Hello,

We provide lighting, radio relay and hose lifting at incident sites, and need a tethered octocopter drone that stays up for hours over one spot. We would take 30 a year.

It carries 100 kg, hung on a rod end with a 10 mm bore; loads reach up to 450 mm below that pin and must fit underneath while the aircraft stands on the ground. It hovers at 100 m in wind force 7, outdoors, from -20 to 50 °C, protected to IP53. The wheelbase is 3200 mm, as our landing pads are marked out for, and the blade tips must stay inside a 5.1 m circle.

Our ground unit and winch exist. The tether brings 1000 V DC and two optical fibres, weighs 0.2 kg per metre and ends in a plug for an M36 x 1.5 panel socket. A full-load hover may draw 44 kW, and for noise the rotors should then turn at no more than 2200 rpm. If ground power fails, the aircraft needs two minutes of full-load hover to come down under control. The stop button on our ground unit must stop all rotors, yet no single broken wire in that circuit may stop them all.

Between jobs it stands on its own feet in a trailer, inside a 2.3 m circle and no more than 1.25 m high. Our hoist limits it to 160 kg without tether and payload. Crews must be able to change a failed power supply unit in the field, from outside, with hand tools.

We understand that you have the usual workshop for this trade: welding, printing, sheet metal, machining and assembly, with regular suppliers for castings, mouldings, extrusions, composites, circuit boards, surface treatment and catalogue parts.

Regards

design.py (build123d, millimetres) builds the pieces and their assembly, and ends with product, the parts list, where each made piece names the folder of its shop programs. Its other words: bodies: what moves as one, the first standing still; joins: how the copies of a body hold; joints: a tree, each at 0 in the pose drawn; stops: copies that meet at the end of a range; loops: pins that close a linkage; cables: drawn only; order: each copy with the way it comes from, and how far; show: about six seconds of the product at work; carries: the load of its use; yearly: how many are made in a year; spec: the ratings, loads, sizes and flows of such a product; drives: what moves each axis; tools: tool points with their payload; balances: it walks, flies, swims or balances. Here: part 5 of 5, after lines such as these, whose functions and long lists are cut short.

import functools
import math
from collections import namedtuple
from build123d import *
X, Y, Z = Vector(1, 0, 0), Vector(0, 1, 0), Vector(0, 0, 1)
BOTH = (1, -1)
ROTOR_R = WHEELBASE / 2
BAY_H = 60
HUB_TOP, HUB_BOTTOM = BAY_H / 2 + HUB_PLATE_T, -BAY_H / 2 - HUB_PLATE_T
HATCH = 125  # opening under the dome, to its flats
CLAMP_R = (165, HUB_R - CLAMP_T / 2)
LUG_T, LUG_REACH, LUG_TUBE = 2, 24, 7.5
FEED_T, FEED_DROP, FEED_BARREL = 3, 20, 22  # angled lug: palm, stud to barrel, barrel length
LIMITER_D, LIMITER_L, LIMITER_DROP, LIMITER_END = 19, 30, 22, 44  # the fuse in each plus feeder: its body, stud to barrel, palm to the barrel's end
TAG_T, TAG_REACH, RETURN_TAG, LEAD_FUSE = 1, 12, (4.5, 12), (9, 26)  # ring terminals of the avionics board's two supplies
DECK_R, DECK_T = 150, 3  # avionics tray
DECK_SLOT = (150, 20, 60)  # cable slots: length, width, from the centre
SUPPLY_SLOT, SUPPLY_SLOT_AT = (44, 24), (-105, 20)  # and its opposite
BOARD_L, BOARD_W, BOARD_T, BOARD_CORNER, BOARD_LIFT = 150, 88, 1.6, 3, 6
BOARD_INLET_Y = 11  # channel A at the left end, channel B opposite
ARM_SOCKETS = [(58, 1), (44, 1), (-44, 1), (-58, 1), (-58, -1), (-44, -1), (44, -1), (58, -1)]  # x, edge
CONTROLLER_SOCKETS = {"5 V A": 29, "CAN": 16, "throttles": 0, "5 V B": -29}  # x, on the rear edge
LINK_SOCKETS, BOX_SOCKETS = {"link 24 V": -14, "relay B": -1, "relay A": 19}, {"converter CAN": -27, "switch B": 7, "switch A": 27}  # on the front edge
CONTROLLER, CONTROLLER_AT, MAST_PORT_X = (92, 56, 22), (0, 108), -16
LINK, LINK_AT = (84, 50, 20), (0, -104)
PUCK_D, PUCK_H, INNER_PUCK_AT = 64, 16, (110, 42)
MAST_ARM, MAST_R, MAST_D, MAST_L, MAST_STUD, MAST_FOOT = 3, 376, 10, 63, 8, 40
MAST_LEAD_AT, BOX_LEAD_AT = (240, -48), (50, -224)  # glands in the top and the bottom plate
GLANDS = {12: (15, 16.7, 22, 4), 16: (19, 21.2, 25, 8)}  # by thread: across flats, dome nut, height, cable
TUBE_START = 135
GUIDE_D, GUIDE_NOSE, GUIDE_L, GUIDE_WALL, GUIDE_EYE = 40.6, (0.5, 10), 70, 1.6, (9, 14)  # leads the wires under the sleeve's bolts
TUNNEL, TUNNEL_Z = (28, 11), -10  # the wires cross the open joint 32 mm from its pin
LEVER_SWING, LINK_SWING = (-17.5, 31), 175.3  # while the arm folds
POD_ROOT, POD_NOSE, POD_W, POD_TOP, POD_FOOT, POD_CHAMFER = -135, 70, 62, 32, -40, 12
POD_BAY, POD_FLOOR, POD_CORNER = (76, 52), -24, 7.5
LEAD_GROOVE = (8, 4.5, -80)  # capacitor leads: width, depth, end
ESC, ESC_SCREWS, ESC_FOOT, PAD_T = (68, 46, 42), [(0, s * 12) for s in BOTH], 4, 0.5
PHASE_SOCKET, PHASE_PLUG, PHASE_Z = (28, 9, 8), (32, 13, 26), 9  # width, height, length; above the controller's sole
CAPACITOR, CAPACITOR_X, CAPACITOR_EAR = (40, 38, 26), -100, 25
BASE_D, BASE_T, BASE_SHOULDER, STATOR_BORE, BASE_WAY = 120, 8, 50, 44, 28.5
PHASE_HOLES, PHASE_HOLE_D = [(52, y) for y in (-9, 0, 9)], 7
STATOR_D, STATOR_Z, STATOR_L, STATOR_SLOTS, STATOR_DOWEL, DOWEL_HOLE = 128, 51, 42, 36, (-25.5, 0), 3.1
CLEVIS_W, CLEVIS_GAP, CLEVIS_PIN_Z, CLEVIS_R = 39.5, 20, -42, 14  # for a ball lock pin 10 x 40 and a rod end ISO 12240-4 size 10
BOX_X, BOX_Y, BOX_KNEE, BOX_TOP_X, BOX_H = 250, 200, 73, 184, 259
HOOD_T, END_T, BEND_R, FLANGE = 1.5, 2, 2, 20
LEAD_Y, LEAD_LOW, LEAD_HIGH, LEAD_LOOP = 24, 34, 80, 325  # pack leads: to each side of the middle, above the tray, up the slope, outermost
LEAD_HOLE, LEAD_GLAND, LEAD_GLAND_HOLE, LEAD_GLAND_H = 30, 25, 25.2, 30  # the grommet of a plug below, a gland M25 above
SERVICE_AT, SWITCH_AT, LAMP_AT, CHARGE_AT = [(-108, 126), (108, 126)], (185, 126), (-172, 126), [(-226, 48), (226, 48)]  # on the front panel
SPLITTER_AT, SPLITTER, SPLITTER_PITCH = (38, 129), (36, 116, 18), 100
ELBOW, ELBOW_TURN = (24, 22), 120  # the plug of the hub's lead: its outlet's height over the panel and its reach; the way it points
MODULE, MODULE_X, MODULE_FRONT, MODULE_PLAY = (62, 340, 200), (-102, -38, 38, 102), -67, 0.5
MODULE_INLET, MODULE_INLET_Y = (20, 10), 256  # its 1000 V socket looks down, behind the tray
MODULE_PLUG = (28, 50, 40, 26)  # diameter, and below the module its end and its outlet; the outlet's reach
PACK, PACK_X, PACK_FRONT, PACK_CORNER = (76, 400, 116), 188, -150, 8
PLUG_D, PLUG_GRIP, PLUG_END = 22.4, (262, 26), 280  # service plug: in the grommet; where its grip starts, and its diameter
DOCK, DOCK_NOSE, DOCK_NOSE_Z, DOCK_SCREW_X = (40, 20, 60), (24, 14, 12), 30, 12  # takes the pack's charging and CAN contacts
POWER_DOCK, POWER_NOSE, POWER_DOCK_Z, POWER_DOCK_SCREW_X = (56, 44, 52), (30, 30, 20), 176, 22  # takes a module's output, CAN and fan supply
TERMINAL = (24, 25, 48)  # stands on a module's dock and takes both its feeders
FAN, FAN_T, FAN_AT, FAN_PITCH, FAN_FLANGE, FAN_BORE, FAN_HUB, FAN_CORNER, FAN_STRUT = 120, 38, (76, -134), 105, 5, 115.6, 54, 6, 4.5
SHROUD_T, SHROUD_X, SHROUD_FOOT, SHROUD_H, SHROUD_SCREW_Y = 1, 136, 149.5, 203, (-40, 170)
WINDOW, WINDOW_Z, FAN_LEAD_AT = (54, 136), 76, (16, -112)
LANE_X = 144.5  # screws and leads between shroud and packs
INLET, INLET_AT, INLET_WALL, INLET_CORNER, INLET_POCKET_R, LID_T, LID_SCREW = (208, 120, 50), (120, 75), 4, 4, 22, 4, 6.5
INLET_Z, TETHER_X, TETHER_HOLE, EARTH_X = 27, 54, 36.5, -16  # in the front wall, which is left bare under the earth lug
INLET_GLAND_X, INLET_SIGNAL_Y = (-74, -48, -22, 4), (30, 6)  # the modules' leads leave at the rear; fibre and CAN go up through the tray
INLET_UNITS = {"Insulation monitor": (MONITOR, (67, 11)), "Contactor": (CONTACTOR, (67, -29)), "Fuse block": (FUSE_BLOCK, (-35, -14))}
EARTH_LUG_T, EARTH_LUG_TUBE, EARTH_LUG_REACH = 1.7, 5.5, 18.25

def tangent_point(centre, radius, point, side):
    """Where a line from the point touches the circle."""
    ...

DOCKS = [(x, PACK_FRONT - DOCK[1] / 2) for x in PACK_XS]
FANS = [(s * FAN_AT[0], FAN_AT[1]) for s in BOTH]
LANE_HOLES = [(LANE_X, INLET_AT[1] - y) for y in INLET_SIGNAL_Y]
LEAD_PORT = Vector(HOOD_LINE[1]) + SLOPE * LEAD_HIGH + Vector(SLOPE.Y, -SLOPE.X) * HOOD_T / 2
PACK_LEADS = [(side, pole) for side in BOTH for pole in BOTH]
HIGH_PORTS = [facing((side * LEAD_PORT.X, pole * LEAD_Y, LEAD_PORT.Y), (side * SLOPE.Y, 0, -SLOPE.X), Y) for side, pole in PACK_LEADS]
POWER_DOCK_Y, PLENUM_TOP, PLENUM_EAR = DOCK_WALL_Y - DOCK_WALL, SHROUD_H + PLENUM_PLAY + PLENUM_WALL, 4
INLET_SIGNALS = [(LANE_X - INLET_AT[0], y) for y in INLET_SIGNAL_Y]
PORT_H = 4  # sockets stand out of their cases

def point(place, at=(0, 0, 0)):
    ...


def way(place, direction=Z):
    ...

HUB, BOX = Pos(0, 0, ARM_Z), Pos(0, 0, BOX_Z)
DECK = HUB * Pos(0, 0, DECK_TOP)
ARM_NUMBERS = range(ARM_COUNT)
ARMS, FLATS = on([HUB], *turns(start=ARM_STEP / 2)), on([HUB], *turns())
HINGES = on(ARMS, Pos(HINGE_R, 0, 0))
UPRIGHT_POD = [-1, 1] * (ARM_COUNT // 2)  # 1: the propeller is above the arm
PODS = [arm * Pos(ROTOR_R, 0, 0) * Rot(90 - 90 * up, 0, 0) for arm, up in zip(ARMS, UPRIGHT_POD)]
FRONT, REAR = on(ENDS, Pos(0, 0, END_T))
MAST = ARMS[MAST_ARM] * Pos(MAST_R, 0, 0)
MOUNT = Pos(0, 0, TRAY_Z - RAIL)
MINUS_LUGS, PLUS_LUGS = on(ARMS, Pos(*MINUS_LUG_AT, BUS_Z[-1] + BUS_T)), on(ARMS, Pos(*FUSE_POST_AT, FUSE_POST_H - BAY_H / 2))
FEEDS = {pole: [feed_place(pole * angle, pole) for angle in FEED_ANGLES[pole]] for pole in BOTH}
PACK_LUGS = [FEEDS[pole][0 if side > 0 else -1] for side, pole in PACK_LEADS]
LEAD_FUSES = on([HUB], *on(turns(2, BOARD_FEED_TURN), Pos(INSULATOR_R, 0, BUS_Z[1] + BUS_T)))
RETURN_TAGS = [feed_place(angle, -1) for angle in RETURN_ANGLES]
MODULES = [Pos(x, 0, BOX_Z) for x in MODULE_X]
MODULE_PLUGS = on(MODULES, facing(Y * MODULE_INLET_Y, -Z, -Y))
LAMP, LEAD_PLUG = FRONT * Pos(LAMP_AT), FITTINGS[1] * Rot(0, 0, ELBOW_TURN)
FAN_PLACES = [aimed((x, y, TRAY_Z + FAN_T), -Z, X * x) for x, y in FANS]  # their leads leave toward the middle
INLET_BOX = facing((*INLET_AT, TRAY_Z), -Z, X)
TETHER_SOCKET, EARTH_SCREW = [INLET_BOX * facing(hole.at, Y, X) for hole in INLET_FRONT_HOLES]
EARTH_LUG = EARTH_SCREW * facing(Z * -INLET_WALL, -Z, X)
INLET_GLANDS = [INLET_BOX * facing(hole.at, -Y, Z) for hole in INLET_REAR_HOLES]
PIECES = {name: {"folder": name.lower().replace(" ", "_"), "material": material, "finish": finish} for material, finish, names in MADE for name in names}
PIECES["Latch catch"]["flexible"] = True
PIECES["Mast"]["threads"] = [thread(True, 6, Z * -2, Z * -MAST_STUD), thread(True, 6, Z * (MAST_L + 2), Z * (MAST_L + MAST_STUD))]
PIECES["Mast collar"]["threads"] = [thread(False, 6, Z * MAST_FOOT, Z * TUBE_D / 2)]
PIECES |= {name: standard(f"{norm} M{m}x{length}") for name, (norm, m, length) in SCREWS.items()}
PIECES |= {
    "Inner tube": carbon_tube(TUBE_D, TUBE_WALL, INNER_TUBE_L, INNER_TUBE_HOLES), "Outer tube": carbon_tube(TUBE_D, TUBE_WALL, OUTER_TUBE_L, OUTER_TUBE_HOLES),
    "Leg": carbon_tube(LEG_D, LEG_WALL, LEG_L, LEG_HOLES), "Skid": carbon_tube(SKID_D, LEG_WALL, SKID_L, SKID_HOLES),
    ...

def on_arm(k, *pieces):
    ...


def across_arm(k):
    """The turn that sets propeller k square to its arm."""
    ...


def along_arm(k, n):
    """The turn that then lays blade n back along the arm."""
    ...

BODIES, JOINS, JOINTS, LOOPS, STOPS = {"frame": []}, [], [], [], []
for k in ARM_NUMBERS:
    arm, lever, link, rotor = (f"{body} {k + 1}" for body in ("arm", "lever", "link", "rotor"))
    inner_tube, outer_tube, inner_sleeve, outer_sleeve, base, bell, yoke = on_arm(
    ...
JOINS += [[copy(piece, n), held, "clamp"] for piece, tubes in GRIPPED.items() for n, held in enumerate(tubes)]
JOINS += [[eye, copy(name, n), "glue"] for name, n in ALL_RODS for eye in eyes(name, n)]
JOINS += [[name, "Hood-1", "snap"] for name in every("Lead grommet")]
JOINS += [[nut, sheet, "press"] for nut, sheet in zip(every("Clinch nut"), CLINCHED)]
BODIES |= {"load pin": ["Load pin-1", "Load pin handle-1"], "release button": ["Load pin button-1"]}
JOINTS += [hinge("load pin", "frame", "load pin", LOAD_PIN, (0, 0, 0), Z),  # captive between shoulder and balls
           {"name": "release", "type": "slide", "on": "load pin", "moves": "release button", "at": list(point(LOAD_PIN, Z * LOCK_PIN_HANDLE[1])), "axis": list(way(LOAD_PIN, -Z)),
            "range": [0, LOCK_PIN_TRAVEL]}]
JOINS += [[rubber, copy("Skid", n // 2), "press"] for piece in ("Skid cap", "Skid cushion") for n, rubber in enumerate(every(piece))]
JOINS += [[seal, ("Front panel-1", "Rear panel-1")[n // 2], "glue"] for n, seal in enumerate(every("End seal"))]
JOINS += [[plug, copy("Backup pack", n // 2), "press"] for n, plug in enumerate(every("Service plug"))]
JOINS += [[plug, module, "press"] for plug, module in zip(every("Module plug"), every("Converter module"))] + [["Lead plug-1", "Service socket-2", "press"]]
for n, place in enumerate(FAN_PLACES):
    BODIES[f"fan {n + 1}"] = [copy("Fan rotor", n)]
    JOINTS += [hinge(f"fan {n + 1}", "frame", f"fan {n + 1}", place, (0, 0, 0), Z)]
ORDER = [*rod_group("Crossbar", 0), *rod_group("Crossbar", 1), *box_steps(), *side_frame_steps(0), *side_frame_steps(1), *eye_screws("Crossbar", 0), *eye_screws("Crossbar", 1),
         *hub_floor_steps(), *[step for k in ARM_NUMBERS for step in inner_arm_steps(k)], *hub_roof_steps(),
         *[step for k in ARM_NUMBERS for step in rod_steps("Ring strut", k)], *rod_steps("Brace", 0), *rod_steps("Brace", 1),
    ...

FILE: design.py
# ---- Cables
# Supply rails
#   1000 V, 44 A in hover and 72 A at most: 16 mm2 from the tether socket through the monitor's shunt and both poles of the contactor to the fuse block, all inside the
#   inlet box. From there a three-core lead of 2.5 mm2 (18 A, with earth), behind a 25 A fuse of its own, goes to the plug of each converter module.
#   Earth: 6 mm2 from the tether socket to a screw of its own in the inlet box, to the fuse block and to the monitor; toothed washers carry it on to tray, hood and panels.
#   73.8 V bus, 4 x 240 A from the modules' docks: eight 35 mm2 feeders to the busbars. Each plus feeder has a 315 A fuse at the busbar, which parts a shorted module
#   or feeder from the bus before the packs' 400 A fuses are at risk.
#   Backup, 320 A a pack in hover and 480 A at most: 50 mm2 from each pack's two service plugs straight to the busbars. The packs float on the bus at 4.1 V a cell,
#   so they also take the rotors' braking energy and their peaks; the modules limit their charging current over CAN. Their buttons switch the aircraft on, through a
#   precharge, and off; with tether and plugs pulled, nothing outside the packs is live.
#   48 V, 2 A from each module, joined through their diodes along the docks' CAN lead: the two box fans, 0.65 A each.
#   Avionics board: two channels, each with its own 3 A lead fuse at the busbar, 1 A fuse and converters for 24 V, 1 A and 5 V, 2 A. Either carries the whole load,
#   0.86 A at 24 V: its own inlet of the flight controller (0.46 A), its own enable loop, and through a fuse and a diode each the link (0.15 A) and the monitor (0.21 A).
# Loads
#   Motors: 102 A in hover with 100 kg and 20 kg of tether (21.6 N m), 170 A at peak torque, on three 10 mm2 phase leads with a keyed plug at the pod's speed controller
#   (180 A). That draws 74 A, at most 160 A, through its own 180 A fuse and two 16 mm2 wires, and has its capacitor pack. It runs the rotor up over 3 s, so that the blades
#   swing out gently. No brakes, no encoders.
#   A six-core lead from the board brings it a throttle line of its own, ground, the enable pair, and CAN at 250 kbit/s for telemetry and as the second path for commands.
#   Flight controller (with the inertial sensors and barometer): both 5 V rails, throttles and CAN from the board; both GNSS receivers and the data link plug into it.
#   Data link: 24 V from the board, fibre from the tether socket.
#   CAN splitter: 24 V and CAN from the board, through the plug on the right service socket; on to the left one, the docks of modules and packs, and the monitor.
#   The monitor closes the contactor (0.17 A) only while the insulation is sound; the warning lamp is lit while the tether is live. Charge sockets: one lead to each pack's dock.
#   Stop: a controller's gate drivers work only while 4 mA flow through its enable input. Two loops supply them, each from its own channel and on its own leads, through
#   one pole of the link's relay and one of the arming switch in series. The switch, or the ground unit's stop button through the relay, opens both loops and stops all
#   eight rotors; an open circuit never starts one, and one open loop stops none. The flight controller reads both loops and the current that comes back from the arms.
RED, DARK, GREY, ORANGE, YELLOW, GREEN = "red rubber", "black rubber", "grey rubber", "#e2481c rubber", "yellow rubber", "green rubber"
WAVE, WAVES, WAVE_HEIGHT = (240, 720), 4, 14  # the wires lie in waves in the inner tube: 58 mm of slack for the 50 mm that the fold draws
WIRE_Y = 7  # they lie side by side in a sleeve of braid, the signal lead in the middle
PLUG_Z, SLOT_Y = BOARD_LIFT + BOARD_T + 2.2, DECK_SLOT[2] - 2
GAP_Z = HUB_TOP + 1  # between the fuses and the avionics tray
FEEDER_Z, PACK_LEAD_Z, SIGNAL_Z = {1: 212, -1: 238}, 225, 248  # they cross in layers between shroud and hood
WORLD = Location()


def cable(d, finish, *through):
    return {"d": d, "finish": finish, "through": list(through)}


def via(place, at, direction, body="frame"):
    return [body, list(point(place, at)), list(way(place, Vector(direction).normalized()))]


def down_the_arm(k, root, y):
    """Past the root pin, through the guides at the fold, to the speed controller."""
    body, count = f"arm {k + 1}", 2 * WAVES
    waves = [via(ARMS[k], (WAVE[0] + (WAVE[1] - WAVE[0]) * n / count, y, WAVE_HEIGHT * (1 if n % 2 else -1) if 0 < n < count else TUNNEL_Z), X) for n in range(count + 1)]
    return [via(ARMS[k], (TUBE_START + 20, *root), X), via(ARMS[k], (CLAMP_R[0] + 10, *root), X), *waves, via(HINGES[k], (-GUIDE_NOSE[1], y, TUNNEL_Z), X),
            via(HINGES[k], (GUIDE_NOSE[1], y, TUNNEL_Z), X, body), via(ARMS[k], (ROTOR_R - ESC[0] / 2, y, TUNNEL_Z), X, body)]


def from_board(x, edge):
    """Out of a socket and down through the tray's slot."""
    return [via(DECK, (x, edge * BOARD_W / 2, PLUG_Z), Y * edge), via(DECK, (x, edge * SLOT_Y, -DECK_T - 1), -Z)]


def down_the_trunk(x, y, z):
    return [via(HUB, (x, y, 10), -Z), via(BOX, (x, y, z), -Z)]


def arm_cables(k):
    body, pod, groove, barrel = f"arm {k + 1}", PODS[k], POD_TOP - LEAD_GROOVE[1] + 1.5, (LUG_REACH, 0, LUG_TUBE / 2)
    plug = POD_FLOOR + PAD_T + PHASE_Z + PHASE_PLUG[1] / 2
    return [cable(8, DARK, via(MINUS_LUGS[k], barrel, X), *down_the_arm(k, (-12, -6), -WIRE_Y)), cable(8, RED, via(PLUS_LUGS[k], barrel, X), *down_the_arm(k, (9, 11), WIRE_Y)),
            cable(4, GREY, *from_board(*ARM_SOCKETS[k]), via(ARMS[k], (HATCH - 12, -10, GAP_Z - 7), (3, 0, -1)), *down_the_arm(k, (-7, 10), 0)),
            *[cable(6, DARK, via(pod, (x, y, plug), Z, body), via(pod, (x, y, STATOR_Z - 5), Z, body)) for x, y in PHASE_HOLES],
            *[cable(3, finish, via(pod, (CAPACITOR_X + CAPACITOR[0] / 2, y, POD_TOP + 2), X, body), via(pod, (-BASE_D / 2 - 2, y, groove), X, body),
                    via(pod, (-POD_BAY[0] / 2, y, groove), X, body), via(pod, (-POD_BAY[0] / 2 + 11, y, POD_FLOOR + PAD_T + ESC[2]), -Z, body)) for finish, y in ((RED, 2), (DARK, -2))]]


def down_from(lug, z, drop=FEED_DROP, length=FEED_BARREL):
    """Out of an angled lug's barrel and straight down the trunk, to that height in the box."""
    barrel = point(lug, (drop, 0, FEED_T - length))
    return Vector(barrel.X, barrel.Y), [via(WORLD, barrel, -Z), via(BOX, (barrel.X, barrel.Y, z), -Z)]


def feeder(n, pole):
    """From the busbar forward over the shroud to the terminal of a module's dock."""
    x, z, bend, end = MODULE_X[n], FEEDER_Z[pole], 36, POWER_DOCK_Y - POWER_DOCK[2] + TERMINAL[1]
    foot, run = down_from(FEEDS[pole][len(MODULES) - n], z + bend, *(LIMITER_DROP, LIMITER_END) * (pole > 0))
    turn = tangent_point((x - math.copysign(bend, x), end), bend, foot, -math.copysign(1, x))
    heading = (turn - foot).normalized()
    return cable(11, RED if pole > 0 else DARK, *run, via(BOX, foot + heading * bend + Z * z, heading), via(BOX, turn + Z * z, heading), via(BOX, (x, end, z), -Y))


def pack_lead(n):
    """From the busbar over the shroud, out through a gland and round in a loop to the service plug."""
    (side, pole), gland, bend, high = PACK_LEADS[n], BOX * HIGH_PORTS[n], 41, PACK_LEAD_Z
    (foot, run), y, wall = down_from(PACK_LUGS[n], high + bend), pole * LEAD_Y, SHROUD_X + 24
    reach, outward = LEAD_LOOP - PLUG_END, (Vector(side * wall, y) - foot).normalized()
    return cable(13, ORANGE, *run, via(BOX, foot + Z * high + outward * bend, outward), via(BOX, Vector(side * wall, y, high) - outward * bend, outward),
                 via(BOX, (side * wall, y, high - bend), -Z), via(gland, Z * -9, Z), via(gland, Z * LEAD_GLAND_H, Z),
                 via(BOX, (side * LEAD_LOOP, y, LEAD_PORT.Y - reach + 3), -Z), via(BOX, (side * LEAD_LOOP, y, LEAD_LOW + reach), -Z), via(BOX, (side * PLUG_END, y, LEAD_LOW), X * -side))


def inlet_face(name, side):
    """Where a unit of the inlet box ends on that side, along x or y."""
    size, at = INLET_UNITS[name]
    return abs(side.X) * at[0] + abs(side.Y) * at[1] + side.dot(Vector(*size)) / 2


def inlet_lead(n):
    """From the fuse block through a gland to a module's plug; those of the left pair pass under the payload rail."""
    gland, bend, (_, _, low, reach) = INLET_GLANDS[n], 27, MODULE_PLUG
    mouth, x = point(gland, Z * GLANDS[16][2]) - BOX.position, MODULE_X[n]
    if x < 0:
        lane = mouth.Y + bend + 0.5 + 8 * n
        between = [((mouth.X, lane - bend, mouth.Z), Y), ((mouth.X - bend, lane, -low), -X), ((x + bend, lane, -low), -X), ((x, lane + bend, -low), Y)]
    else:
        start = mouth + Y * 12
        run = Vector(x, MODULE_INLET_Y - reach, -low) - start
        between = [(start, Y), (start + run / 2, run.normalized() * 2 * run.normalized().Y - Y)]
    return cable(8, ORANGE, via(INLET_BOX, (INLET_GLAND_X[n], inlet_face("Fuse block", -Y), INLET_Z), -Y), via(BOX, mouth, Y), *[via(BOX, *step) for step in between],
                 via(MODULE_PLUGS[n], (reach, 0, low), -X))


def inlet_cables():
    back, (monitor, contactor, block) = INLET[1] / 2 - 20, INLET_UNITS

    def straight(d, finish, start, end):
        return cable(d, finish, *[via(INLET_BOX, at, Vector(end) - Vector(start)) for at in (start, end)])

    def along_y(d, finish, x, y0, y1, z=INLET_Z):
        return straight(d, finish, (x, y0, z), (x, y1, z))

    gaps, shell = [(back, inlet_face(monitor, Y)), (inlet_face(monitor, -Y), inlet_face(contactor, Y))], TETHER_X - 18
    return [*[along_y(8, ORANGE, TETHER_X + s * 7, *gap) for gap in gaps for s in BOTH], along_y(3, GREEN, TETHER_X, *gaps[0], INLET_Z - 11), along_y(3, GREY, TETHER_X + 28, *gaps[1]),
            *[straight(8, ORANGE, *[(x, INLET_UNITS[contactor][1][1] + 2 + s * 7, INLET_Z) for x in (inlet_face(contactor, -X), inlet_face(block, X))]) for s in BOTH],
            cable(4.5, GREEN, via(EARTH_LUG, (EARTH_LUG_REACH, 0, EARTH_LUG_TUBE / 2), X), via(INLET_BOX, (shell, back + 8, INLET_Z), X)),
            cable(4.5, GREEN, via(INLET_BOX, (shell, back + 3, INLET_Z), -X), via(INLET_BOX, (-20, inlet_face(block, Y), INLET_Z), -Y)), *[inlet_lead(n) for n in range(len(MODULES))]]


def fan_lead(n):
    """With a loop in the plenum, so that the fan can be let down to its plug."""
    s, (x, y), floor = BOTH[n], FAN_LEAD_AT, POWER_DOCK_Z - POWER_DOCK[1] / 2
    return cable(3, DARK, via(FAN_PLACES[n], (0, -FAN / 2, FAN_FLANGE / 2), -Y), via(BOX, (s * 6, FAN_AT[1], 43), Z), via(BOX, (s * 6, y, 58), Y), via(BOX, (s * 6, y + 32, 74), Z),
                 via(BOX, (s * 10, y + 16, 90), -Y), via(BOX, (s * x, y, 106), Z), via(BOX, (s * x, y, floor), Z))


def switch_lead(n):
    """Loop A or B, down the trunk and out between the right pack's leads."""
    x, z, (sx, sz) = BOX_SOCKETS[f"switch {'AB'[n]}"], SIGNAL_Z + 2 - 4 * n, SWITCH_AT
    return cable(3, GREY, *from_board(x, -1), via(HUB, (x - 4, -34, GAP_Z - 2), (-1, 3, 0)), *down_the_trunk(8 - 8 * n, -6 - 4 * n, z + 14), via(BOX, (24 - 4 * n, -7.5, z), (6, -1, 0)),
                 via(BOX, (120, -30, z), (3, -1, 0)), via(BOX, (sx - 10, -130, z - 40), (1, -4, -4)), via(BOX, (sx + 4 - 8 * n, 28 - BOX_Y, sz + 16), -Z), via(FRONT, (sx + 4 - 8 * n, sz, -14), Z))


def box_cables():
    behind, face, low, (mx, my), (fibre, sense) = -14, POWER_DOCK_Y - POWER_DOCK[2], POWER_DOCK_Z - 10, SPLITTER_AT, INLET_SIGNALS
    port_z, left, right, dome = -END_T - SPLITTER[2] / 2, mx - SPLITTER[0] / 2, mx + SPLITTER[0] / 2, INLET_WALL + GLANDS[12][2]
    jumpers = [cable(4, GREY, via(BOX, (a + 18, face, low), -Y), via(BOX, ((a + b) / 2, face - 15, low), X), via(BOX, (b - 18, face, low), Y)) for a, b in zip(MODULE_X, MODULE_X[1:])]
    docks = [cable(4, GREY, via(BOX, (x, y, DOCK[2]), Z), via(BOX, (x - s * 4, y + 3, PACK[2]), Z), via(BOX, (s * (MODULE_X[-1] + POWER_DOCK[0] / 2), face + 8, low), X * -s))
             for s, (x, y) in zip(BOTH, DOCKS)]
    return [*[feeder(n, pole) for n in range(len(MODULES)) for pole in BOTH], *[pack_lead(n) for n in range(len(PACK_LEADS))], *inlet_cables(), *jumpers, *docks,
            *[lead(n) for lead in (fan_lead, switch_lead) for n in range(2)],
            cable(4, GREY, via(FRONT, (mx, low, -END_T - SPLITTER[2]), -Z), via(BOX, (MODULE_X[2], face, low), Y)),
            *[cable(4, GREY, via(FRONT, (x, y, behind), -Z), via(FRONT, (x - math.copysign(16, x), y + 4, behind - 15), X * -x),
                    via(FRONT, (right if x > 0 else left, y + 20, port_z), X * -x)) for x, y in SERVICE_AT],
            cable(3, GREY, via(FRONT, (left, my + 40, port_z), -X), via(FRONT, (LAMP_AT[0] + 12, LAMP_AT[1] + 5, behind - 12), (-4, -1, 0)), via(LAMP, Z * behind, Z)),
            *[cable(5, DARK, via(FRONT, (x, y, behind), -Z), via(BOX, (math.copysign(PACK_X + DOCK[0] / 2, x), DOCKS[0][1], y), X * -x)) for x, y in CHARGE_AT],
            cable(4, GREY, via(FRONT, (right, my - 30, port_z), X), via(BOX, (LANE_X + 2, -150, 120), (0, 3, 1)), via(BOX, (LANE_X + 8, LANE_HOLES[0][1], 128), Y),
                  via(BOX, (*LANE_HOLES[1], 104), -Z), via(INLET_BOX, (*sense, dome), Z), via(INLET_BOX, (inlet_face("Insulation monitor", -X), sense[1], dome + 14), X)),
            cable(4, DARK, *from_board(BOX_SOCKETS["converter CAN"], -1), via(HUB, (-19, -72, GAP_Z), (1, -2, 0)), via(HUB, (0, -HATCH, 18), (0, -3, -1)), via(HUB, (0, -178, 10), -Y),
                  via(HUB, (*BOX_LEAD_AT, HUB_BOTTOM + 10), -Z), via(HUB, (*BOX_LEAD_AT, HUB_BOTTOM - GLANDS[12][2]), -Z), via(LEAD_PLUG, (ELBOW[1], 0, ELBOW[0]), -X)),
            cable(3, YELLOW, via(TETHER_SOCKET, (-8, -11, -20), -Z), via(INLET_BOX, (fibre[0] + 10, fibre[1], dome + 11), -X), via(INLET_BOX, (*fibre, dome), -Z),
                  via(BOX, (*LANE_HOLES[0], SIGNAL_Z - 20), Z), via(BOX, (LANE_X - 20, 39, SIGNAL_Z), (-3, -1, 0)), via(BOX, (21, 7, SIGNAL_Z), (-3, -1, 0)),
                  via(BOX, (0, 0, BOX_H + 14), Z), via(HUB, (0, 0, GAP_Z - 10), Z), via(HUB, (-15, 0, GAP_Z + 5), -X), via(HUB, (SUPPLY_SLOT_AT[0] + 15, 6, GAP_Z + 5), -X),
                  via(DECK, (SUPPLY_SLOT_AT[0], 6, 2), Z), via(DECK, (SUPPLY_SLOT_AT[0], -14, 18), -Y), via(DECK, (-LINK[0] / 2 - PORT_H, LINK_AT[1] - 12, 10), X))]


def board_supply(n):
    """Plus and minus of channel A or B, up through a slot of the tray to the board's end."""
    deck, (x, y) = DECK * Rot(0, 0, 180 * n), SUPPLY_SLOT_AT
    starts = ((RED, LEAD_FUSES[n], LEAD_FUSE[1], 1.25, []), (DARK, RETURN_TAGS[n], RETURN_TAG[1], -1.25, [via(deck, (-60, 8, -12), (-4, 1, 0))]))
    return [cable(2, finish, via(tag, (TAG_REACH, 0, high), Z), *under, via(deck, (x + 16, y + 5 + 3 * dy, -6.5), (-2, -1, 0)), via(deck, (x + 7, y + 3 * dy, 1), Z),
                  via(deck, (-BOARD_L / 2 - 10, BOARD_INLET_Y + dy, PLUG_Z + 1), X), via(deck, (-BOARD_L / 2, BOARD_INLET_Y + dy, PLUG_Z + 1), X)) for finish, tag, high, dy, under in starts]

def deck_cables():
    west, edge, ports = -BOARD_L / 2, BOARD_W / 2, CONTROLLER_AT[1] - CONTROLLER[1] / 2 - PORT_H
    puck = MAST_FOOT + MAST_L + PUCK_H / 2
    return [*[cable(3, GREY, via(DECK, (x, edge, PLUG_Z), Y), via(DECK, (x, ports, 13), Y)) for x in CONTROLLER_SOCKETS.values()],
            *[cable(3, GREY, via(DECK, (x, -edge, PLUG_Z), -Y), via(DECK, (x, LINK_AT[1] + LINK[1] / 2 + PORT_H, 13), -Y)) for x in LINK_SOCKETS.values()],
            *board_supply(0), *board_supply(1),
            cable(3, GREY, via(DECK, (-LINK[0] / 2 - PORT_H, LINK_AT[1] + 12, 10), -X), via(DECK, (west - 10, -50, 22), Y), via(DECK, (west - 10, 60, 22), Y),
                  via(DECK, (-CONTROLLER[0] / 2 - PORT_H, CONTROLLER_AT[1], 10), X)),
            cable(3, GREY, via(DECK, Vector(INNER_PUCK_AT) + Vector(0, PUCK_D / 2, PUCK_H / 2), Y), via(DECK, (CONTROLLER[0] / 2 + PORT_H, CONTROLLER_AT[1], 10), -X)),
            cable(3, DARK, via(MAST, (-PUCK_D / 2, 0, puck), -X), via(ARMS[MAST_ARM], (*MAST_LEAD_AT, HUB_TOP + GLANDS[12][2] + 3), -Z), via(ARMS[MAST_ARM], (*MAST_LEAD_AT, BAY_H / 2 - 5), -Z),
                  via(ARMS[MAST_ARM], (MAST_LEAD_AT[0] - 15, MAST_LEAD_AT[1], 10), -X), via(ARMS[MAST_ARM], (TUBE_START + 10, MAST_LEAD_AT[1] + 2, 10), -X),
                  via(HUB, (-70, 76, GAP_Z), (3, -1, 0)), via(HUB, (MAST_PORT_X - 14, SLOT_Y, GAP_Z), X), via(DECK, (MAST_PORT_X, SLOT_Y, 0), Z), via(DECK, (MAST_PORT_X, ports, 13), Y))]


CABLES = [*[run for k in ARM_NUMBERS for run in arm_cables(k)], *box_cables(), *deck_cables()]

FLIGHT = {f"rotor {k + 1}": 1080 * UPRIGHT_POD[k] for k in ARM_NUMBERS}  # the upper rotors turn anticlockwise, the lower ones clockwise
FOLDED = ARM_NUMBERS[1::2]

product = {
    "name": "Tethered heavy-lift octocopter drone",
    "yearly": 30,
    "pieces": PIECES,
    "bodies": BODIES,
    "joins": JOINS,
    "joints": JOINTS,
    "loops": LOOPS,
    "stops": STOPS,
    "drives": [{"joint": f"rotor {k + 1}", "by": on_arm(k, "Stator", "Magnet ring"), "rated": 23.5, "peak": 36, "speed": 18000, "brake": False} for k in ARM_NUMBERS],
    "tools": [{"on": "Payload mount-1", "at": list(point(MOUNT, Z * CLEVIS_PIN_Z)), "payload_kg": 100}],
    "balances": True,
    "carries": [{"on": ["Load pin-1"], "newtons": 1000}],
    "cables": CABLES,
    "order": ORDER,
    "show": [{"move": FLIGHT | {f"fan {n + 1}": 2160 for n in range(len(FANS))}, "seconds": 3, "steady": True},
             {"move": {f"rotor {k + 1}": FLIGHT[f"rotor {k + 1}"] + across_arm(k) for k in FOLDED}, "seconds": 0.5},
             {"move": {f"blade {k + 1}{'ab'[n]}": along_arm(k, n) for k in FOLDED for n in range(2)}, "seconds": 1},
             {"move": {f"link {k + 1}": LINK_SWING for k in FOLDED}, "seconds": 2}],
    # The supply is the tether's direct current, which the modules turn into the 73.8 V bus; watts and rpm are those of a hover at full load.
    "spec": {"grams": 125000, "volts": 1000, "watts": 44000, "ip": 53, "celsius": [-20, 50], "use": "outdoor", "rpm": 2200},
}
